Kick-off: radio-controlled short course truck, 1/10 scale, sold as an assembly kit

Our dealers want an electric off-road truck that club drivers and parents with teenagers build themselves, run on dirt, grass and gravel, and repair at the kitchen table. We plan 50,000 kits a year. The works cost must stay under 75 euros boxed, with electrics but without battery and transmitter.

Targets, built and ready to run:
- within 620 mm long, 340 mm wide and 240 mm high with the wheels straight, to fit our carrying bag
- no more than 3.0 kg with battery
- at least 25 km/h on level hard ground
- at least 25 mm ground clearance at rest
- at least 30 mm of travel at every wheel
- both front wheels steer at least 25 degrees each way
- no damage after a 0.5 m drop onto its wheels
- runs in grit and wet grass, from 0 to 40 °C
- built with hand tools in six hours

It must take:
- 7.2 V six-cell packs, 138 x 47 x 25 mm; flat seven-cell packs 160 mm long; and packs with a seventh cell, 23 mm across, lying lengthwise on top
- our 550-size brushed motor: 36 mm can, two M3 holes 25 mm apart, 3.175 mm shaft, 26,000 rpm at 7.2 V; the shaft length can be ordered
- a standard servo, 40 x 20 x 38 mm, with 25-tooth spline
- trade wheels with a 12 mm hex on an M4 axle

We have our own toolroom, lathes, machining centres, presses, thermoforming, and moulding for plastics and rubber. Regular suppliers do die casting, extrusion, laser cutting, forging and cold heading, powder metal, springs, gear cutting, heat treatment, plating, foam, printed circuits and standard parts.

**Design reasoning**

**What the dirt asks for**

Three targets pull against each other: clearance, travel and steering lock all want room around the wheels, and the bag limits the width to 340 mm. The hard loads are landings. A 2.6 kg truck dropped 0.5 m brings 2.6 x 9.81 x 0.5 = 12.8 J. I estimate a peak of about 112 N on a rear wheel that lands alone, still to be tested. The 220 g motor may see 90 g, so 0.22 x 9.81 x 90 = 194 N on its mounting.

I start with 110 mm tyres and a 335 mm wheelbase. Between the axles I need the steering, a 162 mm battery bay, the speed controller and the rear tower, in that order, and they fill that length. The battery lies on the centre line in a channel, so its weight stays between the rails.

**Which wheels to drive, and how to spring them**

Four-wheel drive would pull better on grass, but it needs a second differential, a second gear case, a centre shaft and two more driveshafts. At 75 euros I drive the rear wheels only. The motor lies across the truck, 48 mm behind the rear axle. There it presses the driven wheels down, and it leaves the space ahead of the tower to the controller.

A solid rear axle would be cheaper than two arms, but motor and gears would then ride on it unsprung and hammer over every stone. I give each wheel a lower arm, an upper link and a coil-over damper. The front damper strokes 19 mm, which swings its 75 mm arm from 22 degrees down to 11 up. The whole front end is kicked up by 25 degrees, so the vertical travel is 75 x (sin 22 + sin 11) x cos 25, about 38 mm. The rear arms give 87 x (sin 18.6 + sin 12.8) = 47 mm.

The rear dampers stand 36.5 mm ahead of the axle and twist the arms. So these arms are 12 mm deep with crossed ribs, where the front ones are 9 mm. The same offset pulls the front ears of the rear skid down, and its sole is therefore 4 mm thick there. Each arm moulding fits both sides of the truck when turned over, which saves two tools.

**Getting 26,000 rpm down to the wheels**

I want about 15:1. In one stage a 16-tooth pinion would need some 245 teeth, and at module 0.6 that gear is 147 mm across, larger than the tyre. So a 90-tooth spur comes first (5.625), then 22 to 60 teeth, for 15.3 in all. Unloaded, the truck runs 26,000 / 15.3 x 0.346 m a minute, or 35 km/h.

The 22-tooth gear can't mesh with the 60-tooth ring directly. Their centres would be 24.6 mm apart, and the spur, 27.6 mm to its tips, would lie across the right driveshaft. A 30-tooth idler moves the spur's centre out to 42 mm and leaves the ratio alone.

The spur drives through friction pads. A spring presses with 87 N at a mean radius of 16 mm, and with a friction of 0.35 the pads slip at 87 x 0.35 x 0.016 = 0.49 N m. That is 1.33 N m at the differential, or 24 N at the tyres, nearly the truck's weight. Two tyres on dirt won't hold that, so the pads stay still in normal driving and slip when a spinning wheel lands. Everything behind them is sized for this torque: each driveshaft sees 0.66 N m. On its crossed spline, 2.6 mm thick, that is about 24 MPa of shear before the notch effect of the sharp corners, so the fatigue of damp glass-filled nylon must still be worked out there. The small planets and suns stay steel.

The spur is acetal, quiet without oil. Warmed by 40 degrees, its 27 mm radius grows by about 0.12 mm, so I set the centres 0.15 mm wide. The motor also slides 1.2 mm each way for pinions of 13 to 19 teeth. A wall 2.5 mm thick and 10 mm high runs round the can and stiffens the plate against landings. The pinion's hub sits outboard, because the spur moves away from it as the pads wear. That costs a motor shaft 23 mm long.

**Steering past the battery**

The servo sits 41 mm right of centre. Tie rods straight from its arm would differ in length and steer the wheels over bumps. Instead it turns one of two bellcranks, joined by a drag link, with equal tie rods outside. A servo saver yields at 0.5 N m. At 35 degrees of crank the link moves 20 x sin 35 = 11.5 mm, and on a steering arm of 21.9 mm that is about 32 degrees, more on the inner wheel and less on the outer. The arm's ball stands 4 mm outside the kingpin, which holds the inner wheel back to 33 degrees. The outer ball loses 1.6 mm as its tie rod leans, so that wheel turns asin((4 + 11.5 - 1.6) / 21.9) - asin(4 / 21.9), about 29 degrees.

**Materials and tools**

At 50,000 a year a mould pays for nearly every piece. I compare the chassis with a flat aluminium plate: the deck's 390 cm² at 2.5 mm weighs 263 g in aluminium and 133 g in glass-filled nylon, and the plate would still need rails, bosses and a battery bay screwed on. The moulding brings them along, for walls of 2.5 mm and draft on its ribs.

- Stiff pieces are PA6 with 30% glass: chassis, bulkhead, towers, skids, gearbox, wheel carriers.
- Pieces that must give are plain PA6: arms, bumpers, guards, mounts.
- Bellcranks, pistons and rod guides slide, so they are acetal.
- The shell is vacuum formed from 1.2 mm clear polycarbonate, which the buyer paints inside. It needs draft and no undercuts.
- The front hinge pins, the axles and the damper rods are made from steel wire and hardened. The steel gears between motor and differential are pressed and sintered, which asks for straight teeth and few steps.
- Damper bodies are moulded, then reamed and threaded.

I buy the motor, servo, saver, controller, receiver, fuse, ball links, standard pins and screws. All 15 ball bearings are one size, 5 x 11 x 4. Most screws are M3 and form their own thread in the nylon, so there are no inserts to buy.

**The buyer's evening**

The battery posts and the servo go onto the chassis first, then the bulkhead with its tower. Dampers, arms, links and steering are added there, and the bumper closes the nose. At the tail the tower and its upper links come first. The gearbox is built aside: it closes round the finished differential and the other gears and takes motor, slipper and pinion, and the mesh is set before the cover goes on. Then it is screwed to the chassis through the tower. The rear skid with its arms, the hubs with the driveshafts' outer halves and the dampers follow, then the electrics. Tyres are glued, wheels fitted, and the shell drops on four posts under clips. It takes 1.5 and 2 mm keys, a 7 mm socket, a 4 mm spanner for the links, pliers for the E-clips, and a hammer and a small punch for the driveshafts' pins.

**Check against the memo**

- Size: met, 552 x 307 x 211 mm of 620 x 340 x 240, the width even with the front wheels turned 10 degrees.
- Mass: met, 2.6 kg of 3.0; a seventh cell adds about 0.06.
- Speed: to be tested; 35 km/h is the unloaded sum.
- Clearance: to be tested. The front skid stands at 25.8 mm and the rear at 32.5. Left square, the feet of the bellcranks' posts would hang at 24.7, which is 0.3 mm too low, so they end flush with the skid's underside. On tyres that are still round that leaves only 25.8 - 25 = 0.8 mm to spare, so the tyres' squash and the springs' sag must still be measured with the heaviest pack. If they take more, the front needs longer springs.
- Travel: met, 38 mm in front and 47 behind, for 30 asked.
- Steering: met. About their kingpins the inner wheel turns 33 degrees and the outer 29. The floor sees less, as tan 29 x cos 25 = 0.50, but that is still 26.5 degrees on the outer wheel. An arm of 25.8 mm with its ball 4 mm inside the kingpin would give that wheel 24.5, or 22 on the floor. At full lock and full bump the outer tyre clears the arch by about 2 mm, and its rim clears the arm by as much. The price is that the tyres may scrub more in tight turns, and that a wheel toes in by about 3 degrees when it hangs.
- Drop: to be tested, with the rear skid and motor plate watched first.
- Grit, wet and temperature: to be tested. The gears are enclosed and the receiver's lid closes on a foam gasket. The controller isn't specified as waterproof yet, nor the bearings as sealed; both must be ordered so.
- Build: the six hours are to be tested. Hand tools are enough. The input gear would need a vice, so the works presses it onto its shaft and packs the two as one piece, which costs us one more operation.
- Cost: not costed; pieces, bought parts and box must be priced against the 75 euros before release. Rear drive, shared mouldings, one bearing size and screws without inserts serve it.
- Packs, motor and servo: met; trade wheels: to be tested. The bay is 162 mm long, with foam blocks for the short pack and a 26 mm window in the strap for the top cell. The motor's screw slots are 25 mm apart, and the saver has 25 teeth. Trade wheels fit the 12 mm hex and M4 thread, but their offset must still be checked against the arm at full lock.

Some weak spots stay open. The damper seals are squeezed by only a tenth, to keep drag low, so leakage needs a trial, and a leak would call for a narrower gland. A replacement motor must have the long shaft, and a flux ring round its can may foul the stiffening wall. The rims have their own bead seats, 60 mm outside and 72 inside, so common 2.2/3.0 inch tyres need their own wheels. I have yet to ask the dealers about these limits on spares.

design.py (build123d, millimetres) builds the pieces and their assembly, and ends with product, the parts list, where each made piece names the folder of its shop programs. Its other words: bodies: what moves as one, the first standing still; joins: how the copies of a body hold; joints: a tree, each at 0 in the pose drawn; stops: copies that meet at the end of a range; loops: pins that close a linkage; couples: gears, screws, belts and cables; rolls: how it runs on the floor; springs: their two ends; cables: drawn only; order: each copy with the way it comes from, and how far; show: about six seconds of the product at work; along: threaded on before the wire is fixed; yearly: how many are made in a year; spec: the ratings, loads, sizes and flows of such a product. Part 1 of 3:

FILE: design.py
"""Radio-controlled 1/10 short course truck. x is the truck's left, y runs to its tail, the front axle is at y = 0."""
import math
from contextlib import contextmanager

from build123d import *


# General
WHEELBASE, TYRE_D = 335, 110
DRAFT, WALL, PLATE, PLAY = 0.6, 2.5, 3, 0.2
PILOT, CLEAR, PIN_HOLE, BOSS = 2.55, 3.3, 3.15, 7  # for M3 thread-forming screws and 3 mm pins
SLANT_HOLE = 4.3  # cored straight, it passes an M3 screw that leans by the kick-up
SHAFT, SHAFT_HOLE, CROSS_PIN = 4.98, 5.1, 2
BEARING_D, BEARING_W, RING_D, SEAT = 11, 4, 6.8, 10.95  # ball bearing 5 x 11 x 4
BALL_D, BALL_W, LINK_L, LINK_D, LINK_GRIP = 6, 7, 15, 5.5, 7  # M3 ball link
CAMBER, STEER = 2, 10
JACKING = 2.5  # the caster presses a steered wheel down, and its spring gives by this angle of the arm

# Wheel, measured outward from the face of the hex
HEX_AF, HEX_L, HEX_GRIP, WEB, RIM_FACE, RIM_BACK = 12, 6.5, 5, 2.5, 16.5, -26  # 12 mm wheel hex
BEAD_OUT, BEAD_IN, LIP, TYRE_MID = 30, 36, 1.2, -5
SPOKES, RIM_STUDS, LUGS, STONES, TREAD = 5, 24, 30, 32, 1.8
HUB_OUT, HUB_IN, HUB_D, HEX_PIN, END_PLAY, FOAM_D, FOAM_BORE, FOAM_W = -7, -20.5, 15, -5.4, 0.25, 100, 70, 34
VENT_D, VENT_Z = 2.5, -10  # the tyre breathes through the rim, so that its foam carries the load

# Front end, in a frame that is kicked up about the middle of the hinge pins
KICK = 25
FRONT = Pos(0, -4, 47) * Rot(-KICK, 0, 0)
F_PIN_X, F_ARM, F_SAG, F_EAR, F_LUG, ARM_H = 25, 75, -2.3, 12, 18, 9
KINGPIN, TRAIL, F_SEAT, FORK = (12, 12), 8.5, 17.5, 7  # kingpin from the outer pin; axle behind it; hex from it
F_LINK_IN, F_LINK_OUT, LINK_BOSS = (28, 28), (-12, 17), 4.5
F_DAMPER_TOP, F_DAMPER_Y, F_DAMPER_ARM = (34, 66), -18, 38
F_TOWER, TOWER_T, BULKHEAD_LOW, BULKHEAD_TOP, TIE_BAR_T, TIE_BAR_EYE = -4, 4, -5, 38, 1.5, 8.4
COLUMNS = [(x, y) for y in (1, 13) for x in (-12, 12)]
TOWER_BOLT, MOUNT_SCREW = (4.5, 28), (30.5, 58.5)
CRANK_AT, CRANK_ARM, CRANK_SEAT, CRANK_H, CRANK_POST, CRANK_LOCK, CRANK_TURN = (15, 47), 20, 5.6, 36, 7, 35, 11.1
RACK_X, RACK_Z, STEER_ARM, SERVO_ARM, SERVO_BALL_Z = 26, 13, (4, 21.5), 18, 42
STRUT_FOOT = (36, 122)
BUMPER_Y, BUMPER_Z, BUMPER_SCREW, RING_FRONT = -80, 104, (15, 78), -68
BUMPER_SKIN = [(BUMPER_Y - 2, BUMPER_Z), (-79, 88), (-73, 71), (-62, 61.9)]
BUMPER_BEND, BUMPER_END, BUMPER_SWEEP, HOOP_Z = 54, 93, 10, 121
FLUTES, FLUTE_DEPTH = [(-34, -22), (-8, 8), (22, 34)], 1

# Rear end, from the axis of the differential
REAR = Pos(0, WHEELBASE, 58)
R_PIN, R_ARM, R_SAG, R_EARS, CARRIER_DROP, R_SEAT = (26, -16), 87, -0.8, (-13, 19), 14, 16.5
R_LINK_IN, R_LINK_OUT = (34, 19), (-7, 24)  # the wheel leans in as it rises, and stays upright as it drops
R_ARM_H, R_WINDOW = 12, (51, 76.5)
R_DAMPER_TOP, R_DAMPER_Y, R_DAMPER_ARM = (46, 76), -36.5, 46
R_TOWER, SKID_TOP, SKID_END, SKID_SCREW = -22, -21.5, 78, (12, 17)
SOLE_T, SOLE_END, SOLE_RAMP, HEAD_ROOM = 1, 26, 3, 6.5
TOWER_SCREWS, BRACKET, R_MOUNT_SCREW, BUMPER_FOOT = (20, 38), (30, 69), (16, 73), (10, -16)
R_BUMPER_Y, R_BUMPER_Z, R_HOOP = 130, 60, 28
JOINT_X, YOKE_L, YOKE_PIN, HALF_SHAFT, SOCKET = 32, 15, 11, 42, 25
EAR_IN, EAR_R, EAR_BEVEL, JOINT_W, COLLAR, BARREL_D = 3.6, 3.2, 0.6, 12, 6.8, 3.6  # a universal joint that bends 40 degrees, and 31 at full droop

# Gearbox, drawn on the side view with z to the truck's left
GEARS = REAR * Plane.YZ.location
MODULE, BACKLASH, SPUR_GAP = 0.6, 0.12, 0.15  # the gap lets the spur grow when warm
PINION, SPUR, INPUT, IDLER, RING, SUN, PLANET = 16, 90, 22, 30, 60, 16, 12
IDLER_WAY, INPUT_WAY, MOTOR_WAY, IDLER_BORE, INPUT_BORE, INPUT_SEAT, INPUT_W = 50, 40, -55, 10.99, 6, 6.015, 9
CASE_W, CASE_FLOOR, DIFF_BEARING, INPUT_BEARING = 16.5, 13.5, 11, 5.7
CASE_BOLTS, COVER_SCREWS = [(-18.3, 12.5), (3.5, 23.5), (23, -3), (39, 37)], [(10, 59), (68, -7)]
DIFF_W, DIFF_ROOM, DIFF_R, DIFF_FLAT, DIFF_STEP, PLANET_LAP = 10, 6.6, 15, 14, -5, 1.7
SLIPPER_PIN, SLIPPER_FACE, SLIPPER_R, SPUR_FACE, SPUR_W, SPUR_SEAT = -18.3, -22, 21.5, -23, 6, 10.9
PADS, PAD_R, PAD_W, PAD_ARC, PAD_T = 3, 16, 9, 70, 2
SLIPPER_SPRING, SLIPPER_SPRING_D, SLIPPER_WIRE, THRUST_T = 11, 9, 1.4, 1.6  # 87 N on the pads, which slip at 0.5 N m
PINION_TEETH, PINION_END, PINION_HUB_D, SET_SCREW = (-30, -21), -34.5, 11.4, -32.25  # the hub is outboard: the spur moves away from it as the pads wear
COVER_TOP, COVER_WALL, DOME_END, PLUG_D = -38, 1.8, -54, 11
MOTOR_D, MOTOR_L, MOTOR_SHAFT, MOTOR_REACH, MOTOR_BOSS, MOTOR_HOLES = 36, 57, 3.175, 23, 13, 25  # 550 motor with the long shaft, which ends 2 past the pinion's hub
MOTOR_FLAT, MOTOR_FLAT_L = 2.9, 15  # the flat for the set screw: across the shaft, and from its end
MESH_SLOT = 1.2  # the motor slides so far each way, to set the mesh of pinions of 13 to 19 teeth
CRADLE_R, CRADLE_H, CRADLE_WAY, CRADLE_LEGS = MOTOR_D / 2 + MESH_SLOT + 0.5, 10, 143, (15, 26)  # a wall from one case bolt round the motor to the next stiffens the motor plate

# Dampers, measured from the upper eye
BORE, DRILLED, DAMPER_D, DAMPER_THREAD, DAMPER_TOP, CAP_THREAD, CAP_RIM, CAP_D, FLANGE, EYE_W = 10, 9.5, 13, 14, 9, 15, 16.5, 17.4, 18, 5
SPRING_D, SPRING_WIRE, UPPER_T, UPPER_BORE, PRELOAD, RETAINER_TOP, RETAINER_SEAT, BUMP_STOP = 19, 1.3, 1.5, 14.1, 8, 17, 15.5, 4.5
F_NOSE, R_NOSE, F_ROD, R_ROD, ROD_D, ROD_GROOVE = 48, 64, 41, 50, 3, 3.1
# The rod's seals, measured from the floor of the cylinder: two O-rings and a guide in a gland under a screw cap
GLAND, GLAND_D, GUIDE_L, SEAL_STACK = (2, 7.6), 5.7, 1.8, 9  # the soft rings are squeezed by a tenth, and drag 0.6 N a damper
GLAND_THREAD, GLAND_PITCH, GLAND_SHOULDER, GLAND_GRIP, CAP_GRIP = 10, 0.75, 1.5, (2.7, 6.4), (3.5, 6.4)

# Chassis and what it carries
KEEL_Z, DECK_Z, RIM_Z, RAIL_Z, RAIL_X, TAIL_Y = 72, 81, 94, 96, 26.5, WHEELBASE + R_TOWER - TOWER_T
DECK = [(24, 22), (64, 48), (80, 95), (80, 245), (38, 288), (24, 302)]
SERVO_AT, SERVO_HOLES = (-41, 62, 94), [(x, y) for x in (-34.85, 14.65) for y in (-5, 5)]  # standard servo
BATTERY, BATTERY_Y, SPACER, SPACER_R = (47, 138, 25), 153, (46, 18, 12), 2  # six cells in a stick pack, between two foam blocks
BAY, STRAP_REACH, STRAP_T = 162, 90, 4  # without the blocks the bay takes seven cells in a flat pack
SOCKET_AT, FUSE_AT, UNIT_EARS = (-48, 186), (-46, 236), 15
ESC_Y, ESC_EARS, BOX_AT, BOX, BOX_EARS, AERIAL = 271, 31, (53, 192), (38, 50, 18), 28, (4, -48)
GASKET, GASKET_GAP, LEAD_D, AERIAL_Z = 3, 2, 2, 10.5
GUARD_AT, GUARD_SCREWS, GUARD_T = (70, 163), 60, 4
POST_H, PEG_D, PEG_H, CLIP_Z = 22, 5, 9, 1.9
F_POST, R_POST = (57, 18, 121), (58, 320, 141)

# Body: rows of y, bow, sill x, then (x, z) of flank, crest and valley, and the heights at the bulge's foot and top
SKIN, SKIRT_Z, BULGE_X = 0.75, 55, (44, 37)  # the 1.2 sheet thins unevenly in forming, and is drawn at one thickness
SHELL = [(-76, 32, 134, (128, SKIRT_Z), (116, SKIRT_Z), (78, SKIRT_Z), SKIRT_Z, SKIRT_Z),
         (-72, 32, 137, (131, 100), (119, 112), (78, 112), 113, 113),
         (-54, 32, 141, (137, 116), (124, 140), (76, 128), 129, 130),
         (-22, 22, 146, (143, 126), (130, 154), (78, 139), 140, 143),
         (14, 8, 148, (145, 128), (131, 156), (84, 143), 144, 149),
         (44, 0, 148, (145, 126), (132, 152), (92, 146), 148, 153),
         (56, 0, 139, (135, 122), (122, 147), (95, 148), 150, 153),
         (120, 0, 139, (135, 122), (120, 148), (95, 150), 151, 152),
         (215, 0, 139, (135, 122), (120, 149), (95, 151), 152, 152),
         (262, 0, 149, (147, 122), (126, 156), (100, 157), 157, 157),
         (335, 0, 152, (151, 127), (132, 163), (100, 162), 162, 162),
         (408, 0, 151, (149, 125), (130, 168), (100, 155), 154, 154),
         (436, 0, 148, (146, 124), (129, 166), (100, 150), 149, 149),
         (450, 0, 146, (143, 122), (130, 161), (100, 147), 146, 146),
         (456, 0, 143, (135, SKIRT_Z), (124, SKIRT_Z), (100, SKIRT_Z), SKIRT_Z, SKIRT_Z)]
CAB = [(140, 119, 58, 236), (197, 87, 110, 224), (201, 84, 114.5, 223), (204.5, 79, 120, 221), (207.5, 69, 128, 217), (209.5, 54, 138, 211), (210.5, 36, 152, 202)]  # height, half width, front, back
WINDSCREEN, PILLAR = [(156, 0), (158, 1.2), (192, 1.2), (194, 0)], 11  # heights, and how far the pane lies back there
SIDE_WINDOWS = [[(97, 17), (134, 59), (189, 59), (183, 17)], [(190, 17), (196, 59), (213, 59), (217, 17)]]  # y, and the way up the cab's side
WINDOW_STEP, CAGE, SAIL, SAIL_SLOPE, SILL_Z = 0.7, (87, 200, 308, 196), (81, 300, 180), 13, 68
FRONT_ARCH = [(-53, 97, 4), (-42, 126, 30), (-8, 133, 60), (38, 133, 30), (67, 112, 20), (68, SILL_Z)]  # cut wide, to clear the tyre at any lock on full bump
TRIM = [(-90, 97), *FRONT_ARCH, (250, SILL_Z, 25), (287, 120, 45), (384, 120, 40), (414, 106, 25), (423, 85), (429, 85), (441, 133, 6), (470, 133)]

LOW = (Align.CENTER, Align.CENTER, Align.MIN)
CUT = Mode.SUBTRACT
FLIP, TURN = Rot(0, 180, 0), Rot(0, 0, 180)
X, Y, Z = Vector(1, 0, 0), Vector(0, 1, 0), Vector(0, 0, 1)


def polar(r, angle, start=(0, 0)):
    return start[0] + r * math.cos(math.radians(angle)), start[1] + r * math.sin(math.radians(angle))


def spot(frame, *at):
    return (frame * Pos(*at)).position


def heading(frame, way):
    return spot(frame, *way) - frame.position


def kicked(y, z):
    """A place of the front frame on the truck's side view."""
    return tuple(spot(FRONT, 0, y, z))[1:]


def centres(a, b):
    return MODULE * (a + b) / 2


IDLER_AT = polar(centres(RING, IDLER), IDLER_WAY)
INPUT_AT = polar(centres(IDLER, INPUT), INPUT_WAY, IDLER_AT)
MOTOR_AT = polar(centres(SPUR, PINION) + SPUR_GAP, MOTOR_WAY, INPUT_AT)
MOTOR_SCREWS = [polar(MOTOR_HOLES / 2, MOTOR_WAY + a, MOTOR_AT) for a in (-90, 90)]
PLANET_WAY = math.degrees(math.asin(PLANET / (SUN + PLANET)))
PLANETS = [(turn + side * PLANET_WAY, side) for turn in (0, 180) for side in (-1, 1)]  # angle, and the sun that it meets
DIFF_SCREWS = [polar(11.3, a) for a in (72, 108, 252, 288)]
F_DAMPER_L = math.dist(F_DAMPER_TOP, polar(F_DAMPER_ARM, F_SAG, (F_PIN_X, 0)))
R_DAMPER_L = math.dist(R_DAMPER_TOP, polar(R_DAMPER_ARM, R_SAG, R_PIN))


# Sketches and features that many pieces share

def outline(points, r=0):
    """A polygon with corners of radius r; a third number is that corner's own radius."""
    corners = []
    if sum(p[0] * q[1] - q[0] * p[1] for p, q in zip(points, points[1:] + points[:1])) < 0:
        points = points[::-1]
    for before, p, after in zip(points[-1:] + points, points, points[1:] + points[:1]):
        at, radius = Vector(p[:2]), p[2] if len(p) > 2 else r
        a, b = ((Vector(q[:2]) - at).normalized() for q in (before, after))
        half = math.radians(a.get_angle(b) / 2)
        cut = radius / math.tan(half)
        corners.append([at + a * cut, at + (a + b).normalized() * radius * (1 / math.sin(half) - 1), at + b * cut] if cut > 0.01 else [at])
    edges = []
    for corner, following in zip(corners, corners[1:] + corners[:1]):
        edges += [Edge.make_three_point_arc(*corner)] if len(corner) > 1 else []
        edges.append(Edge.make_line(corner[-1], following[0]))
    return Face(Wire(edges))


def rect(x0, x1, y0, y1, r=0):
    return outline([(x0, y0), (x1, y0), (x1, y1), (x0, y1)], r)


def both_sides(half):
    return [*half, *[(-p[0], *p[1:]) for p in reversed(half) if p[0]]]


def lever(a, ra, b, rb):
    """Two circles and the tangents between them."""
    way = math.degrees(math.atan2(b[1] - a[1], b[0] - a[0]))
    lean = math.degrees(math.acos((ra - rb) / math.dist(a, b)))
    a1, a2, b1, b2 = (polar(r, way + s * lean, p) for p, r in ((a, ra), (b, rb)) for s in (1, -1))
    return Face(Wire([Edge.make_three_point_arc(a1, polar(ra, way + 180, a), a2), Edge.make_line(a2, b2),
                      Edge.make_three_point_arc(b2, polar(rb, way, b), b1), Edge.make_line(b1, a1)]))


def hexagon(flats):
    return outline([polar(flats / math.sqrt(3), 60 * k) for k in range(6)])


def teeth(count):
    """An involute spur gear of 20 degrees, with a tooth on +x."""
    pitch = MODULE * count / 2
    base, root, tip = pitch * math.cos(math.radians(20)), pitch - 1.25 * MODULE, pitch + MODULE
    roll = lambda r: math.tan(math.acos(base / r)) - math.acos(base / r)
    half = lambda r: math.degrees((math.pi * MODULE - BACKLASH) / 4 / pitch + roll(pitch) - roll(max(r, base)))
    flank, edges = (max(base, root), pitch, tip), []
    for k in range(count):
        a = 360 * k / count
        up, down = ([polar(r, a + s * half(r)) for r in flank[::-s]] for s in (-1, 1))
        feet = [polar(root, a - half(root)), polar(root, a + half(root)), polar(root, a + 360 / count - half(root))]
        edges += [Edge.make_three_point_arc(*up), Edge.make_line(up[2], down[0]), Edge.make_three_point_arc(*down), Edge.make_line(*feet[1:])]
        if base > root:
            edges += [Edge.make_line(feet[0], up[0]), Edge.make_line(down[2], feet[1])]
    return Face(Wire(edges))


def prism(face, start, end, axis="z", draft=0):
    """The sketch drawn out along an axis from start to end, narrowing by the draft. Across x it is in y and z, across y in x and z."""
    plane, sign = {"x": (Plane.YZ, 1), "y": (Plane.XZ, -1), "z": (Plane.XY, 1)}[axis]
    way = Z * abs(end - start)
    solid = Solid.extrude_taper(face, way, draft) if draft else Solid.extrude(face, way)
    return plane.offset(sign * start).location * (solid if sign * (end - start) > 0 else solid.mirror(Plane.XY))


def pad(face, start, end, axis="z", draft=DRAFT, mode=Mode.ADD):
    add(prism(face, start, end, axis, draft), mode=mode)


def peg(at, way, length, d, draft=0, mode=Mode.ADD):
    plane, tip = Plane(Vector(at), z_dir=way), d / 2 - length * math.tan(math.radians(draft))
    add(Solid.make_cone(d / 2, tip, length, plane) if draft else Solid.make_cylinder(d / 2, length, plane), mode=mode)


def hole(at, way, depth, d):
    """A cored hole: a deep one has draft."""
    peg(at, way, depth, d, DRAFT * (depth > 7), CUT)


def bore(at, way, depth, d):
    """A hole that is cored from both ends, d across in its middle."""
    middle = Vector(at) + way * (depth / 2)
    for side in (way, -way):
        peg(middle, side, depth / 2, d, -DRAFT * (depth > 9), CUT)


def turned(points, r=0, mode=Mode.ADD):
    revolve(Plane.XZ * outline(points, r), Axis.Z, mode=mode)


def tubes(runs, back):
    """Round bars through points, cored out from the hidden side (back: 1 or -1 along y)."""
    for d, points in runs:
        for a, b in zip(points, points[1:]):
            peg(a, Vector(b) - Vector(a), math.dist(a, b), d)
        with Locations(*points):
            Sphere(d / 2 + 0.05, rotation=(90, 0, 0))
    for d, points in runs:
        for a, b in zip(map(Vector, points), map(Vector, points[1:])):
            side = (b - a).cross(Y).normalized() * (d / 6)
            floor = Face(Wire.make_polygon([p + Y * (back * 0.3) for p in (a - side, b - side, b + side, a + side)]))
            extrude(floor, d, Y * back, mode=CUT)
        for p in points:
            hole(Vector(p) + Y * (back * 0.2), Y * back, min(d, 7), d / 3 + 0.4)


def bearing_seats(x):
    """The seats of a wheel's two bearings, on the x axis; x is the face of the hex."""
    hole((x + HUB_IN, 0, 0), X, HUB_OUT - HUB_IN - 7, 9)
    hole((x + HUB_OUT, 0, 0), -X, 7, 9)
    hole((x + HUB_IN, 0, 0), X, BEARING_W, SEAT)
    hole((x + HUB_OUT, 0, 0), -X, BEARING_W, SEAT)


# Wheels

def make_wheel():
    with BuildPart() as wheel:
        turned([(2.1, 0), (2.1, WEB), (5.6, WEB), (6.2, 5.5), (9, 6), (23, 12), (23.3, 14.6), (26.2, RIM_FACE),
                (BEAD_OUT + LIP, RIM_FACE, 0.8), (BEAD_OUT + LIP, RIM_FACE - 2), (BEAD_OUT, RIM_FACE - 2), (BEAD_OUT, 9), (BEAD_IN, 2),
                (BEAD_IN, RIM_BACK + 1.5), (BEAD_IN + LIP, RIM_BACK + 1.5), (BEAD_IN + LIP, RIM_BACK), (34.4, RIM_BACK), (34, 1.3), (28.2, 8.2),
                (28, RIM_FACE - 2), (26.1, RIM_FACE - 2), (25.8, 9.3), (9, 2.5), (8.8, -HEX_GRIP), (5, -HEX_GRIP), (5, 0)])
        pad(hexagon(HEX_AF + 0.3), -HEX_GRIP, 0, mode=CUT)
        with PolarLocations(0, SPOKES, 180 / SPOKES):
            pad(outline([(9.2, 0, 2.2), (21.2, -8.6, 2.2), (22.8, 0, 20), (21.2, 8.6, 2.2)]), 13, 2, mode=CUT)  # windows
        with PolarLocations(0, SPOKES):
            pad(outline([(13.5, 6.7), (21.6, 10.2), (21.8, 13), (13.3, 13)]), -2.6, 2.6, "y", 0, CUT)  # a flute in each spoke
            pad(outline([(5.9, 4), (11.5, 6), (11.5, 7.3), (6.3, 7.6)]), -0.6, 0.6, "y", 0)  # hub ribs
        with Locations((0, 0, RIM_FACE)), PolarLocations(28.4, RIM_STUDS):
            Cone(0.7, 0.45, 0.5, align=LOW)
        for s in (1, -1):
            hole((s * (BEAD_IN + 1), 0, VENT_Z), X * -s, 4, VENT_D)
    return wheel.part

def make_tyre():
    top, mid = TYRE_D / 2, TYRE_MID
    crown = lambda r, half, corner: [(r - 2.6, mid + half, corner), (r, mid + 9), (r, mid - 9), (r - 2.6, mid - half, corner)]

    def lug(foot):
        """A shoulder block, which runs past a groove down the side wall to its foot."""
        with BuildPart() as block:
            pad(outline([(foot, 19.6), (foot + 0.3, 22 - (foot - 44) / 5), (49.2, 20.7), (49.3, 19.9), (50, 19.5), (50.4, 19.9),
                         (top - 2.6, 18), (top - 0.5, 9.5), (top - 3.4, 9.5), (top - 5.6, 17)]), -6, 6, "y", 0)
            pad(outline([(-4.5, 11.4), (-1, 10.5), (4.5, 11.7), (4.3, 15), (3.4, 24), (-3.4, 24), (-4.3, 15)]), 40, 60, "x", 0, Mode.INTERSECT)
        return block.part

    stone = prism(outline([(-4.7, -1.7), (-1.2, -3.2), (3.7, -1.9), (4.7, 1.7), (1.2, 3.2), (-3.7, 1.9)]), top - 3, top - 0.2, "x")
    rib = prism(outline([(top - 3.5, 12.5), (top - 2, 12.5), (top - 3.4, 17.2), (top - 5, 17.2)]), -0.3, 0.3, "y")  # between the shoulder blocks
    rows = [(Pos(0, 0, 6.4 * k) * stone, STONES, 0.6 * k) for k in (-1, 0, 1)] + [(Rot(flip, 0, 0) * rib, LUGS, 0.5 + flip / 360) for flip in (0, 180)]
    rows += [(Rot(flip, 0, 0) * lug(foot), LUGS // 2, lead + flip / 720) for flip in (0, 180) for foot, lead in ((44, 0), (46.5, 0.5))]
    with BuildPart() as tyre:
        turned([(BEAD_OUT, RIM_FACE - 2), (BEAD_OUT + 1.6, RIM_FACE - 2), (33, mid + 21.2, 2), (41, mid + 22, 18), *crown(top - TREAD, 18.4, 5),
                (41, mid - 22, 5), (38.6, mid - 21), (BEAD_IN + 1.6, RIM_BACK + 1.5), (BEAD_IN, RIM_BACK + 1.5), (BEAD_IN, RIM_BACK + 4),
                (38.5, RIM_BACK + 4), (41.5, mid - 19.6, 2), *crown(top - TREAD - 2, 16.7, 4)[::-1], (41, mid + 19.8, 18),
                (34.5, mid + 19.2), (32.5, RIM_FACE - 4.5), (BEAD_OUT, RIM_FACE - 4.5)])
        add([Pos(0, 0, mid) * Rot(0, 0, 360 / count * (k + lead)) * block for block, count, lead in rows for k in range(count)])
    return tyre.part

def make_tyre_foam():
    with BuildPart() as foam:
        turned([(r, TYRE_MID + s * FOAM_W / 2) for r, s in ((FOAM_BORE / 2, -1), (FOAM_D / 2, -1), (FOAM_D / 2, 1), (FOAM_BORE / 2, 1))])
    return foam.part


def make_hex_hub():
    with BuildPart() as hub:
        pad(hexagon(HEX_AF), -HEX_L, 0, draft=0)
        peg((0, 0, HUB_OUT), Z, 1, RING_D)
        hole((0, 0, HUB_OUT), Z, -HUB_OUT, SHAFT_HOLE)
        pad(rect(-5.2, 5.2, -1.05, 1.05), HUB_OUT, HEX_PIN + CROSS_PIN / 2, draft=0, mode=CUT)
    return hub.part


AXLE_END, YOKE_AT = HUB_IN - END_PLAY, HUB_IN - END_PLAY - YOKE_L
AXLE_TIP = [(SHAFT / 2, -1.6), (1.77, -1), (1.77, 0), (2, 0.2), (2, 8.6), (1.6, 9), (0, 9)]  # M4 for the wheel nut
AXLE_HEAD = [(0, AXLE_END - 1.5), (3.2, AXLE_END - 1.5), (3.8, AXLE_END - 0.9), (3.8, AXLE_END - 0.3), (RING_D / 2, AXLE_END - 0.3), (RING_D / 2, AXLE_END), (SHAFT / 2, AXLE_END)]
AXLE_STUB = [(0, YOKE_AT + COLLAR + 0.4), (SHAFT / 2 - 0.3, YOKE_AT + COLLAR + 0.4), (SHAFT / 2, YOKE_AT + COLLAR + 0.7)]


def make_front_axle():
    with BuildPart() as axle:
        turned(AXLE_HEAD + AXLE_TIP)
        peg((-5, 0, HEX_PIN), X, 10, CROSS_PIN + 0.05, mode=CUT)
    return axle.part


def make_rear_axle():
    with BuildPart() as axle:
        turned(AXLE_STUB + AXLE_TIP)
        for z in (HEX_PIN, YOKE_AT + YOKE_PIN):
            peg((-5, 0, z), X, 10, CROSS_PIN + 0.05, mode=CUT)
    return axle.part


# Front suspension and steering

def arm_blank(plan, pockets, profile):
    """An arm from its inner pin along x: rails and ribs on a web, cut to the profile that it has from the front."""
    high = profile.bounding_box().max.Y
    for side in (1, -1):
        pad(outline(plan), 0, side * (high + 0.5), draft=0)
        for pocket in pockets:
            pad(outline(pocket, 1), side * (high + 0.5), side * 1.2, mode=CUT)
    pad(profile, -50, 50, "y", 0, Mode.INTERSECT)


def make_front_arm():
    ear, end, out, eye = F_EAR + PLAY, ARM_H / 2 + 1, FORK + PLAY, BALL_W / 2
    with BuildPart() as arm:
        arm_blank([(-end, -F_LUG), (15, -F_LUG, 10), (26, F_DAMPER_Y - 7, 6), (49, F_DAMPER_Y - 7, 5), (55, -TRAIL - 12, 5), (F_ARM + end, -TRAIL - 12),
                   (F_ARM + end, -TRAIL - out), (F_ARM - 8, -TRAIL - out, 1), (F_ARM - 8, -TRAIL + out, 1), (F_ARM + end, -TRAIL + out),
                   (F_ARM + end, 12 - TRAIL), (62, 12 - TRAIL, 10), (10, F_LUG, 10), (-end, F_LUG), (-end, ear), (7, ear, 1), (7, -ear, 1), (-end, -ear)],
                  [[(4.5, -16.2), (17, -16.2), (25.5, -21.5), (25.5, -12), (30, -12), (30, 9.8), (8.5, 16.2), (4.5, 16.2), (4.5, 14), (9, 14), (9, -14), (4.5, -14)],
                   [(32.5, -5), (46, -5), (46, -12), (50, -12), (50, 4), (32.5, 8.8)],
                   [(52.5, -18), (64.5, -18), (64.5, 0.8), (52.5, 3.3)]], lever((0, 0), ARM_H / 2, (F_ARM, 0), ARM_H / 2))
        pad(rect(28, 50, F_DAMPER_Y - eye, F_DAMPER_Y + eye, 1), -5, 5, draft=0, mode=CUT)  # the damper's eye sits here
        for y in (-F_LUG, ear):
            hole((0, y, 0), Y, F_LUG - ear, PIN_HOLE)
        hole((F_ARM, -TRAIL - 12, 0), Y, 5, PIN_HOLE)
        peg((F_ARM, 12 - TRAIL, 0), Y, 2, 6)
        hole((F_ARM, 14 - TRAIL, 0), -Y, 7, PILOT)
        for x in (F_DAMPER_ARM - 4.5, F_DAMPER_ARM, F_DAMPER_ARM + 4.5):
            hole((x, F_DAMPER_Y - 7, 0), Y, 4, CLEAR)
            hole((x, F_DAMPER_Y + eye, 0), Y, 8.4, PILOT)
    return arm.part


def make_caster_block():
    x, z, gap = -KINGPIN[0], -KINGPIN[1], HUB_D / 2 + PLAY
    with BuildPart() as block:
        for side in (1, -1):
            pad(lever((x, z), 2.3, F_LINK_OUT, 2.3), 0, side * LINK_BOSS, "y", 0)
        peg((x, -FORK, z), Y, 2 * FORK, 8)
        peg((F_LINK_OUT[0], -LINK_BOSS, F_LINK_OUT[1]), Y, 2 * LINK_BOSS, 7.5)
        for low, high in ((-gap - 3.8, -gap), (gap, gap + 4.8)):
            pad(lever((x + 2, 0), 3.99, (0, 0), 4), low, high, draft=0)
        bore((x, -FORK, z), Y, 2 * FORK, PIN_HOLE)
        bore((F_LINK_OUT[0], -LINK_BOSS, F_LINK_OUT[1]), Y, 2 * LINK_BOSS, PILOT)
        hole((0, 0, -gap), -Z, 4, PIN_HOLE)
        peg((0, 0, gap), Z, 6.8, 6)
        hole((0, 0, gap), Z, 7, PILOT)
    return block.part


def make_steering_block():
    with BuildPart() as block:
        peg((F_SEAT + HUB_IN, 0, 0), X, HUB_OUT - HUB_IN, HUB_D)
        ball = (STEER_ARM[0], STEER_ARM[1] - TRAIL)
        pad(lever((3.5, 4), 4.5, ball, 3.5), -2, 2, draft=0)
        for side in (Z, -Z):
            peg((0, -TRAIL, 0), side, HUB_D / 2, 7, DRAFT)
            peg(ball, side, 4, 7.5)
        bearing_seats(F_SEAT)
        bore((0, -TRAIL, -HUB_D / 2), Z, HUB_D, PIN_HOLE)
        bore((*ball, -4), Z, 8, PILOT)
    return block.part


def make_bulkhead():
    floor, high = BULKHEAD_LOW + PLATE, BULKHEAD_TOP - BULKHEAD_LOW
    with BuildPart() as bulkhead:
        pad(outline(both_sides([(F_PIN_X + 4.5, -F_EAR), (F_PIN_X + 4.5, F_EAR), (17, F_EAR), (17, F_LUG)])), BULKHEAD_LOW, floor, draft=0)
        pad(outline([(F_TOWER, floor), (F_TOWER + 3.3, floor), (F_TOWER + 2.8, BULKHEAD_TOP), (F_TOWER, BULKHEAD_TOP)]), -11, 11, "x", 0)
        for x in (-2 * TOWER_BOLT[0], 0, 2 * TOWER_BOLT[0]):  # ribs that trap the tower's nuts
            pad(rect(x - 2, x + 2, F_TOWER + 1, F_TOWER + 6), floor, TOWER_BOLT[1] + 4)
        for s in (1, -1):
            pad(rect(s * 12 - 1.4, s * 12 + 1.4, 1, 13), floor, BULKHEAD_TOP)
            pad(outline([(s * 8, F_TOWER + 0.01), (s * 14, F_TOWER + 0.01), (s * 14, 0), (s * 8, 0)]), floor, BULKHEAD_TOP)
            for y in (-F_EAR, F_EAR - 4.5):
                pad(outline([(s * 16, floor), (s * (F_PIN_X + 4.5), floor), (s * (F_PIN_X + 4.5), 4.5, 4), (s * 16.5, 4.5)]), y, y + 4.5, "y", 0)
                hole((s * F_PIN_X, y, 0), Y, 4.5, PIN_HOLE)
            hole((s * TOWER_BOLT[0], F_TOWER, TOWER_BOLT[1]), Y, 4, CLEAR)
        for at in COLUMNS:
            peg((*at, floor), Z, high - PLATE, 7.6, DRAFT)
            bore((*at, BULKHEAD_LOW), Z, high, PILOT - 0.35)
    return bulkhead.part


def make_front_tower():
    face, (x, z) = F_TOWER - TOWER_T, F_DAMPER_TOP
    with BuildPart() as tower:
        pad(outline(both_sides([(15.7, BULKHEAD_LOW + PLATE), (15.7, 5, 2), (34, 24, 5), (34, 40, 10), (x + 6, z + 5, 4), (x - 5, z + 5, 4), (16, 36, 4)])), F_TOWER, face, "y")
        pad(outline(both_sides([(14, 9), (22, 19)]), 1), face, face + 1.5, "y", mode=CUT)
        for s in (1, -1):
            for (bx, bz), front in ((F_DAMPER_TOP, F_DAMPER_Y + EYE_W / 2 + PLAY), (F_LINK_IN, face - 3.5)):
                peg((s * bx, face, bz), -Y, face - front, BOSS, DRAFT)
                bore((s * bx, front, bz), Y, F_TOWER - front, PILOT)
            for hx, hz in (TOWER_BOLT, MOUNT_SCREW):
                hole((s * hx, face, hz), Y, TOWER_T, CLEAR)
    return tower.part


def make_tie_bar():
    with BuildPart() as bar:
        pad(rect(-F_PIN_X, F_PIN_X, -2.5, 2.5), 0, TIE_BAR_T, draft=0)
        with Locations((-F_PIN_X, 0), (F_PIN_X, 0)):
            Cylinder(TIE_BAR_EYE / 2, TIE_BAR_T, align=LOW)
            Hole(PIN_HOLE / 2)
        fillet([e for e in bar.edges().filter_by(Axis.Z) if abs(abs(e.center().Y) - 2.5) < 0.01], 3)
    return bar.part


HINGE_GROOVES, CLIP_T, GROOVE_D, GROOVE_W = (-F_LUG - 2.4, F_LUG + 0.3), 0.6, 2.3, 0.7  # for E-clips DIN 6799 2.3
HINGE_ENDS = HINGE_GROOVES[0] - 1.6, HINGE_GROOVES[1] + 2.2


def clip_groove(z):
    turned([(GROOVE_D / 2, z), (2, z), (2, z + GROOVE_W), (GROOVE_D / 2, z + GROOVE_W)], mode=CUT)


def make_hinge_pin():
    a, b = HINGE_ENDS
    with BuildPart() as pin:
        turned([(0, a), (1.2, a), (1.5, a + 0.3), (1.5, b - 0.3), (1.2, b), (0, b)])
        for z in HINGE_GROOVES:
            clip_groove(z)
    return pin.part


SKID_FACE = BULKHEAD_LOW - PLATE
level = lambda y, z: tuple(spot(FRONT.inverse(), 0, y, z))[1:]  # a place of the side view in the front frame
SKID_LINE = [(-4, SKID_FACE), (33, SKID_FACE), level(55, kicked(33, SKID_FACE)[1]), *(level(STRUT_FOOT[1] + y, DECK_Z - PLATE) for y in (-6, 6))]


def make_front_skid():
    """A plate under the bulkhead, with the bellcranks' posts and two braces up to the chassis."""
    stop, foot, (end, rise) = CRANK_AT[0] + polar(CRANK_ARM, CRANK_LOCK)[1] + 4, level(STRUT_FOOT[1], DECK_Z - PLATE / 2), SKID_LINE[2]
    top = [*(level(STRUT_FOOT[1] + y, DECK_Z) for y in (6, -8)), (end - 2.4, rise + 2.2), (32.3, BULKHEAD_LOW), (-4, BULKHEAD_LOW)]
    with BuildPart() as skid:
        for s in (1, -1):
            x = s * STRUT_FOOT[0]
            pad(outline([(s * 5, end - 3), (s * 13, end - 3), (x + s * 5.4, foot[0] - 8), (x + s * 5.4, foot[0] + 6, 4), (x - s * 5.4, foot[0] + 6, 4), (x - s * 5.4, foot[0] - 8)]), -10, 100)
        pad(outline(both_sides([(18, -4), (18, 19), (stop + 4, 24), (stop + 4, 38), (19, end)]), 2), SKID_FACE, 10)
        pad(outline(SKID_LINE + top), -50, 50, "x", 0, Mode.INTERSECT)
        for s in (1, -1):
            with Locations((s * CRANK_AT[0], CRANK_AT[1], 0)):
                peg((0, 0, -0.5), Z, CRANK_SEAT + 0.5, 9.4, DRAFT)
                peg((0, 0, CRANK_SEAT), Z, CRANK_H + PLAY - CRANK_SEAT, CRANK_POST, DRAFT)  # the bellcrank's post
                hole((0, 0, CRANK_H + PLAY), -Z, 11, PILOT)
                hole((0, 0, -4), Z, 27, 3.6)
            pad(rect(s * stop, s * (stop + PLATE), 26, 35), BULKHEAD_LOW - 1, 2)  # steering stop
            hole((s * STRUT_FOOT[0], foot[0], foot[1] - 3), Z, 6, SLANT_HOLE)
        for at in COLUMNS:
            hole((*at, SKID_FACE), Z, PLATE, CLEAR)
        pad(outline([SKID_LINE[1], SKID_LINE[2], (SKID_LINE[2][0], SKID_LINE[1][1])]), -50, 50, "x", 0, CUT)  # the posts' feet end flush with the underside
    return skid.part


def make_bellcrank(servo_arm=False):
    foot = CRANK_SEAT + PLAY
    with BuildPart() as crank:
        peg((0, 0, foot), Z, CRANK_H - foot, 11)
        pad(rect(-3, 3, -CRANK_ARM, 0), RACK_Z - 4.2, RACK_Z - 2 * PLAY, draft=0)
        peg((0, -CRANK_ARM, PLAY), Z, RACK_Z - 2 * PLAY, 8)
        if servo_arm:
            top = SERVO_BALL_Z - BALL_W / 2
            pad(rect(-3, 3, 0, SERVO_ARM), CRANK_H - 4, CRANK_H, draft=0)
            peg((0, SERVO_ARM, top), -Z, 8, 7.5)
            hole((0, SERVO_ARM, top), -Z, 8, PILOT)
        hole((0, 0, foot), Z, CRANK_H - foot, CRANK_POST + 0.3)
        bore((0, -CRANK_ARM, RACK_Z - PLAY), -Z, RACK_Z - 2 * PLAY, PILOT - 0.05)
    return crank.part


def make_servo_bellcrank():
    return make_bellcrank(True)


def make_drag_link():
    with BuildPart() as link:
        pad(lever((-RACK_X, 0), 4, (RACK_X, 0), 4), 0, -PLATE)
        for s in (1, -1):
            peg((s * RACK_X, 0, -PLATE), -Z, 4.5, BOSS, DRAFT)
            bore((s * RACK_X, 0, 0), -Z, 7.5, PILOT)
            hole((s * CRANK_AT[0], 0, 0), -Z, PLATE, PIN_HOLE)
    return link.part


CAMBER_ROD, TIE_ROD, SERVO_ROD, ROD_THREAD = 55, 74, 40, 12
ROD_FLATS, ROD_HEX, MARK_D, MARK = 4, 2, 2.6, (-5, -4.2)


def make_link_rod(length):
    r, half = ROD_D / 2, length / 2
    with BuildPart() as rod:
        turned([(0, -half), (r - 0.3, -half), (r, 0.3 - half), (r, half - 0.3), (r - 0.3, half), (0, half)])
    return rod.part


def make_turnbuckle(length):
    """The groove marks the end with the left-hand thread. One turn of the hexagon changes the link by 1 mm."""
    with BuildPart() as rod:
        add(make_link_rod(length))
        pad(hexagon(ROD_FLATS), -ROD_HEX, ROD_HEX, draft=0)
        revolve(Plane.XZ * rect(MARK_D / 2, ROD_D, *MARK), Axis.Z, mode=CUT)
    return rod.part


# Dampers

def make_damper_body(nose):
    floor, neck = nose - SEAL_STACK, GLAND_THREAD / 2
    with BuildPart() as body:
        turned([(BORE / 2, DAMPER_TOP), (6.3, DAMPER_TOP), (6.35, DAMPER_TOP + 1.5), (DAMPER_THREAD / 2, DAMPER_TOP + 2), (DAMPER_THREAD / 2, CAP_RIM), (CAP_D / 2, CAP_RIM),
                (CAP_D / 2, FLANGE), (DAMPER_D / 2 + 0.4, FLANGE),
                *[(r, floor + z) for r, z in ((DAMPER_D / 2, GLAND_SHOULDER), (neck, GLAND_SHOULDER), (neck, GLAND_GRIP[1] - 0.4), (neck - 0.55, GLAND_GRIP[1]), (neck - 0.6, GLAND[1]),
                                              (GLAND_D / 2, GLAND[1]), (GLAND_D / 2, GLAND[0]), (1.6, GLAND[0]), (1.6, 0), (DRILLED / 2, 0), (DRILLED / 2, -0.5), (BORE / 2, -0.5))]])
    return body.part


def make_bottom_cap():
    """It seats on the end of the gland, and comes off by hand to change the seals."""
    r, rim, (start, end) = GLAND_THREAD / 2, GLAND_SHOULDER + PLAY, CAP_GRIP
    with BuildPart() as cap:
        turned([(1.6, SEAL_STACK), (DAMPER_D / 2 - 0.1, SEAL_STACK, 1.2), (DAMPER_D / 2, rim), (r + 0.15, rim), (r + 0.15, start), (r, start), (r, end),
                (r - GLAND_PITCH / 2, end), (r - GLAND_PITCH / 2, GLAND[1]), (1.6, GLAND[1])])
    return cap.part


def make_damper_cap():
    """It seats on the body's flange, and then squeezes the diaphragm's rim by a fifth."""
    with BuildPart() as cap:
        turned([(0, 4.4), (6.6, 4.4), (CAP_D / 2, 7), (CAP_D / 2, CAP_RIM), (7.15, CAP_RIM), (7.15, CAP_THREAD), (DAMPER_THREAD / 2, CAP_THREAD),
                (DAMPER_THREAD / 2, DAMPER_TOP), (6.5, DAMPER_TOP), (6.5, DAMPER_TOP - 2), (4.4, DAMPER_TOP - 2), (4.2, 6.2), (0, 6.2)])
        pad(outline([(-4.1, 4.6), (-4, -4, 3.9), (4, -4, 3.9), (4.1, 4.6)]), -EYE_W / 2, EYE_W / 2, "y", 0)
        hole((0, -EYE_W / 2, 0), Y, EYE_W, PIN_HOLE)
    return cap.part


def make_diaphragm():
    top = DAMPER_TOP
    with BuildPart() as diaphragm:
        turned([(0, top + 3), (3.4, top + 3), (3.9, top - 2.5), (6.1, top - 2.5), (6.1, top), (4.8, top), (4.4, top + 3.9), (0, top + 3.9)])
    return diaphragm.part


def make_rod_guide():
    return make_disc(GLAND_D - 0.15, GUIDE_L, ROD_D + 0.1)


def make_piston():
    with BuildPart() as piston:
        Cylinder(BORE / 2 - 0.1, 2, align=LOW)
        Hole(1.55)
        with PolarLocations(3.6, 2):
            Hole(0.6)
    return piston.part


def make_damper_rod(length):
    with BuildPart() as rod:
        turned([(0, 0), (2.3, 0, 0.3), (2.3, 1), (ROD_D / 2, 1), (ROD_D / 2, length - 0.3), (ROD_D / 2 - 0.3, length), (0, length)])
        clip_groove(ROD_GROOVE)
    return rod.part


def make_spring_retainer():
    """Lifted off the link end, it slips off the rod by its slot."""
    with BuildPart() as retainer:
        turned([(1.6, RETAINER_TOP), (7.9, RETAINER_TOP), (8, RETAINER_SEAT), (SPRING_D / 2, RETAINER_SEAT), (SPRING_D / 2, RETAINER_SEAT - 1.2),
                (4.4, RETAINER_SEAT - 1.4), (4.2, 10), (LINK_D / 2 + 0.1, 10), (LINK_D / 2 + 0.1, LINK_L), (1.6, LINK_L)])
        pad(rect(0, SPRING_D, -1.6, 1.6), 0, RETAINER_TOP, draft=0, mode=CUT)
    return retainer.part


def make_upper_retainer():
    with BuildPart() as retainer:
        turned([(UPPER_BORE / 2, 0), (SPRING_D / 2, 0), (SPRING_D / 2, UPPER_T), (8.1, UPPER_T), (8, UPPER_T + 1.5), (UPPER_BORE / 2, UPPER_T + 1.5)])
    return retainer.part


def make_preload_spacer():
    """It clips round a rear damper above the spring, and raises the tail."""
    with BuildPart() as spacer:
        peg((0, 0, 0), Z, PRELOAD, CAP_D + 0.4, DRAFT)
        peg((0, 0, 0), Z, PRELOAD, UPPER_BORE, -DRAFT, CUT)
        pad(outline([(0, -6.3), (4, -6.3), (10, -9), (10, 9), (4, 6.3), (0, 6.3)]), PRELOAD, 0, mode=CUT)
    return spacer.part


def make_bump_stop():
    r = ROD_D / 2 - 0.05
    with BuildPart() as stop:
        turned([(r, 0), (4.4, 0), (3.4, BUMP_STOP, 0.5), (r, BUMP_STOP)])
    return stop.part


def make_spring(length, d=SPRING_D, wire=SPRING_WIRE):  # the room that the coil takes at its fitted length
    with BuildPart() as spring:
        Cylinder(d / 2, length, align=LOW)
        Hole(d / 2 - wire)
    return spring.part


F_SPRING, R_SPRING = (length - FLANGE - UPPER_T - RETAINER_SEAT for length in (F_DAMPER_L, R_DAMPER_L - PRELOAD))

# Rear suspension and driveshafts

def make_rear_arm():
    """The damper stands ahead of the wheel and twists the arm."""
    (a, b), end, out, face, half = R_EARS, ARM_H / 2 + 1, FORK + PLAY, R_DAMPER_Y + BALL_W / 2, R_ARM_H / 2
    root, knee, tip = -half - 1, R_WINDOW[0] + 10, R_ARM + ARM_H / 2
    with BuildPart() as arm:
        arm_blank([(root, a - 6), (10, a - 6, 8), (31, face, 3), (61, face, 3), (74, -12, 6), (R_ARM + end, -12), (R_ARM + end, -out), (R_ARM - 8, -out, 1), (R_ARM - 8, out, 1), (R_ARM + end, out),
                   (R_ARM + end, 12), (72, 12, 10), (10, b + 6, 10), (root, b + 6), (root, b), (7, b, 1), (7, a, 1), (root, a)],
                  [[(10, -14), (25.4, 0), (10, 18.5)], [(5, a - 1.9), (5, a - 4.1), (12.3, a - 4.1), (31.5, -30), (33, -23.5), (44, -23.5), (27, -2.2), (13.4, a - 1.9)],
                   [(5, b + 4.1), (5, b + 1.9), (11.7, b + 1.9), (27.2, 2.2), (47, 14.8), (8, b + 4.1)],
                   [(29, 0), (48, -23.5), (48, 13.6)], [(51, -23.5), (58.8, -23.5), (58.8, -32.5), (73, -10), (51, -10)], [(50.3, 9.6), (76, 9.6), (50.3, 14.3)]],
                  outline([(-half, -half, half - 0.1), (knee, -half), (tip, -ARM_H / 2, 4), (tip, ARM_H / 2, 4), (knee, half), (-half, half, half - 0.1)]))
        for side in (1, -1):  # room for the driveshaft and its joint at full droop
            pad(rect(R_WINDOW[1] - 3, R_ARM, -out, out), side * half, side * 2.2, draft=0, mode=CUT)
            peg((20, 0, side * 13.8), (1, 0, -side * 0.16), R_WINDOW[0] - 15, 14, mode=CUT)
            pad(rect(R_DAMPER_ARM - 11, R_DAMPER_ARM + 11, face + 2.5, -22, 1), side * half, side * 3.6, mode=CUT)
        pad(rect(*R_WINDOW, -out - 0.5, out + 0.5, 1), -half, half, draft=0, mode=CUT)
        hole((0, a - 6, 0), Y, 6, PILOT)
        hole((0, b, 0), Y, 6, PIN_HOLE)
        hole((R_ARM, 12, 0), -Y, 5, PIN_HOLE)
        peg((R_ARM, -12, 0), -Y, 2, 6)
        hole((R_ARM, -14, 0), Y, 7, PILOT)
        for k in range(-2, 3):
            hole((R_DAMPER_ARM + 5 * k, face, 0), Y, 8, PILOT)
    return arm.part


def make_axle_carrier():
    with BuildPart() as carrier:
        peg((R_SEAT + HUB_IN, 0, 0), X, HUB_OUT - HUB_IN, HUB_D)
        for side in (1, -1):
            pad(rect(-2.2, 2.2, -CARRIER_DROP, 0), 0, side * 5.5, "y", 0)
            pad(lever((1, 4), 2.2, R_LINK_OUT, 2.2), 0, side * 4, "y", 0)
        peg((0, -FORK, -CARRIER_DROP), Y, 2 * FORK, 8)
        peg((R_LINK_OUT[0], -LINK_BOSS, R_LINK_OUT[1]), Y, 2 * LINK_BOSS, 7.5)
        bearing_seats(R_SEAT)
        bore((0, -FORK, -CARRIER_DROP), Y, 2 * FORK, PIN_HOLE)
        bore((R_LINK_OUT[0], -LINK_BOSS, R_LINK_OUT[1]), Y, 2 * LINK_BOSS, PILOT)
    return carrier.part

def make_rear_tower():
    face, (x, z) = R_TOWER - TOWER_T, R_DAMPER_TOP
    with BuildPart() as tower:
        pad(outline(both_sides([(20, 4, 3), (40, 14, 4), (40, 50, 10), (x + 7, z + 4, 4)])), R_TOWER, face, "y")
        pad(rect(-9, 9, 48, 65, 2), face, R_TOWER, "y", mode=CUT)  # for the motor leads
        for s in (1, -1):
            pad(outline([(s * 29, 32), (s * 36, 32), (s * 36, 52), (s * 39, 63), (s * 14, 63), (s * 14, 50), (s * 29, 50)], 1), face, face + 1.5, "y", mode=CUT)
            for (bx, bz), front, back in ((R_DAMPER_TOP, R_DAMPER_Y + EYE_W / 2 + PLAY, R_TOWER), (R_MOUNT_SCREW, face - 3.5, R_TOWER), (R_LINK_IN, face, -LINK_BOSS - BALL_W)):
                peg((s * bx, R_TOWER, bz), *((-Y, R_TOWER - front) if back == R_TOWER else (Y, back - R_TOWER)), BOSS, DRAFT)
                bore((s * bx, front, bz), Y, back - front, PILOT - 0.05)
            for hx, hz in (BRACKET, *[(SKID_SCREW[0], v) for v in TOWER_SCREWS]):
                hole((s * hx, face, hz), Y, TOWER_T, CLEAR)
    return tower.part


def make_rear_skid():
    """The dampers stand ahead of the arms' pins and pull the front ears down; the thick sole takes that to the screws."""
    (a, b), x, low = R_EARS, R_PIN[0], SKID_TOP - PLATE
    with BuildPart() as skid:
        pad(outline(both_sides([(19, R_TOWER), (19, a + PLAY, 3), (x + 4.5, a + PLAY), (x + 4.5, b - PLAY), (19, b - PLAY, 3), (16, SKID_END)])), SKID_TOP, low - SOLE_T)
        pad(outline([(SOLE_END - SOLE_RAMP, low - SOLE_T), (SOLE_END, low), (SKID_END, low), (SKID_END, low - SOLE_T)]), -x, x, "x", 0, CUT)
        for s in (1, -1):
            for y in (a + PLAY, b - PLAY - 4.5):
                pad(rect(s * 18, s * (x + 4.5), y, y + 4.5), SKID_TOP, R_PIN[1] + 4)
                hole((s * x, y, R_PIN[1]), Y, 4.5, PIN_HOLE)
            pad(rect(s * BUMPER_FOOT[0] - 3.2, s * BUMPER_FOOT[0] + 3.2, SKID_END - 7, SKID_END), SKID_TOP, BUMPER_FOOT[1] + 3.2)
            hole((s * BUMPER_FOOT[0], SKID_END, BUMPER_FOOT[1]), -Y, 7, PILOT)
            hole((s * BUMPER_FOOT[0], SKID_END - 3.5, low), Z, 5, 3)  # cores the foot out
            pad(rect(s * 12.5, s * 15, 23, SKID_END - 6), SKID_TOP, SKID_TOP + 3)
            for y in (SKID_SCREW[1], -SKID_SCREW[1]):
                hole((s * SKID_SCREW[0], y, low), Z, PLATE, CLEAR)
                hole((s * SKID_SCREW[0], y, low), -Z, SOLE_T, HEAD_ROOM)
    return skid.part


def fork(axis, way, hole_d):
    """Two ears on a collar, about the middle of a universal joint."""
    ear = outline([(-EAR_R, COLLAR + 1), (-EAR_R, -EAR_R, EAR_R - 0.1), (EAR_R, -EAR_R, EAR_R - 0.1), (EAR_R, COLLAR + 1)])
    for s in (1, -1):
        pad(ear, s * (EAR_IN + EAR_BEVEL), s * JOINT_W / 2, axis, 0)
        pad(ear, s * (EAR_IN + EAR_BEVEL), s * EAR_IN, axis, 45)
        hole(way * (s * EAR_IN), way * s, JOINT_W / 2 - EAR_IN, hole_d)
    peg((0, 0, COLLAR), Z, 2, 14)


def make_drive_yoke():
    with BuildPart() as yoke:
        fork("x", X, BARREL_D + PLAY)
        turned([(0, COLLAR + 1), (JOINT_W / 2, COLLAR + 1), (JOINT_W / 2, YOKE_L - 1), (RING_D / 2, YOKE_L - 0.5), (RING_D / 2, YOKE_L), (0, YOKE_L)])
        peg((0, 0, YOKE_L), -Z, YOKE_L - COLLAR, SHAFT_HOLE + 0.1, DRAFT, CUT)
        peg((0, -JOINT_W / 2, YOKE_PIN), Y, JOINT_W, CROSS_PIN, mode=CUT)
    return yoke.part


def make_joint_block():
    """It centres the two forks on each other; the barrel and the pin cross in it."""
    half = EAR_IN - 0.15
    with BuildPart() as block:
        for s in (1, -1):
            pad(rect(-half, half, -half, half, 0.6), 0, s * half)
        bore((0, 0, -half), Z, 2 * half, BARREL_D + 0.15)
        peg((0, -half, 0), Y, 2 * half, CROSS_PIN + PLAY, mode=CUT)
    return block.part


def make_joint_barrel():
    """The pin's grooves hold in its drilled hole; the pin's plain ends turn in the driveshaft's ears."""
    with BuildPart() as barrel:
        Cylinder(BARREL_D / 2, JOINT_W)
        chamfer(barrel.edges().filter_by(GeomType.CIRCLE), 0.3)
        peg((0, -3, 0), Y, 6, CROSS_PIN, mode=CUT)
    return barrel.part


def spline(width, across, start, end, **how):
    with PolarLocations(0, 2, 0, 180):
        pad(rect(-width / 2, width / 2, -across / 2, across / 2), start, end, **how)


def make_inner_driveshaft():
    with BuildPart() as shaft:
        fork("y", Y, CROSS_PIN + PLAY)
        spline(2.6, 7.3, COLLAR + 2, HALF_SHAFT, draft=0)
    return shaft.part


def make_outer_driveshaft():
    with BuildPart() as shaft:
        fork("y", Y, CROSS_PIN + PLAY)
        spline(2.8, 10, COLLAR + 2, HALF_SHAFT - SOCKET - 2, draft=0)
        peg((0, 0, HALF_SHAFT), -Z, SOCKET + 2, 11.6)
        spline(3.3, 8, HALF_SHAFT, HALF_SHAFT - SOCKET, mode=CUT)
    return shaft.part


# Transmission

CHAMBERS = [((0, 0), RING), (IDLER_AT, IDLER), (INPUT_AT, INPUT)]
SPUR_ROOM, PINION_ROOM = MODULE * SPUR / 2 + 1.6, 16


def cradle(r, beyond=0):
    """A U round the motor, with its legs toward the gears."""
    lower, upper = (leg + beyond for leg in CRADLE_LEGS)
    return Pos(*MOTOR_AT) * Rot(0, 0, CRADLE_WAY) * outline([(lower, r), (-r, r, r - 0.2), (-r, -r, r - 0.2), (upper, -r)])
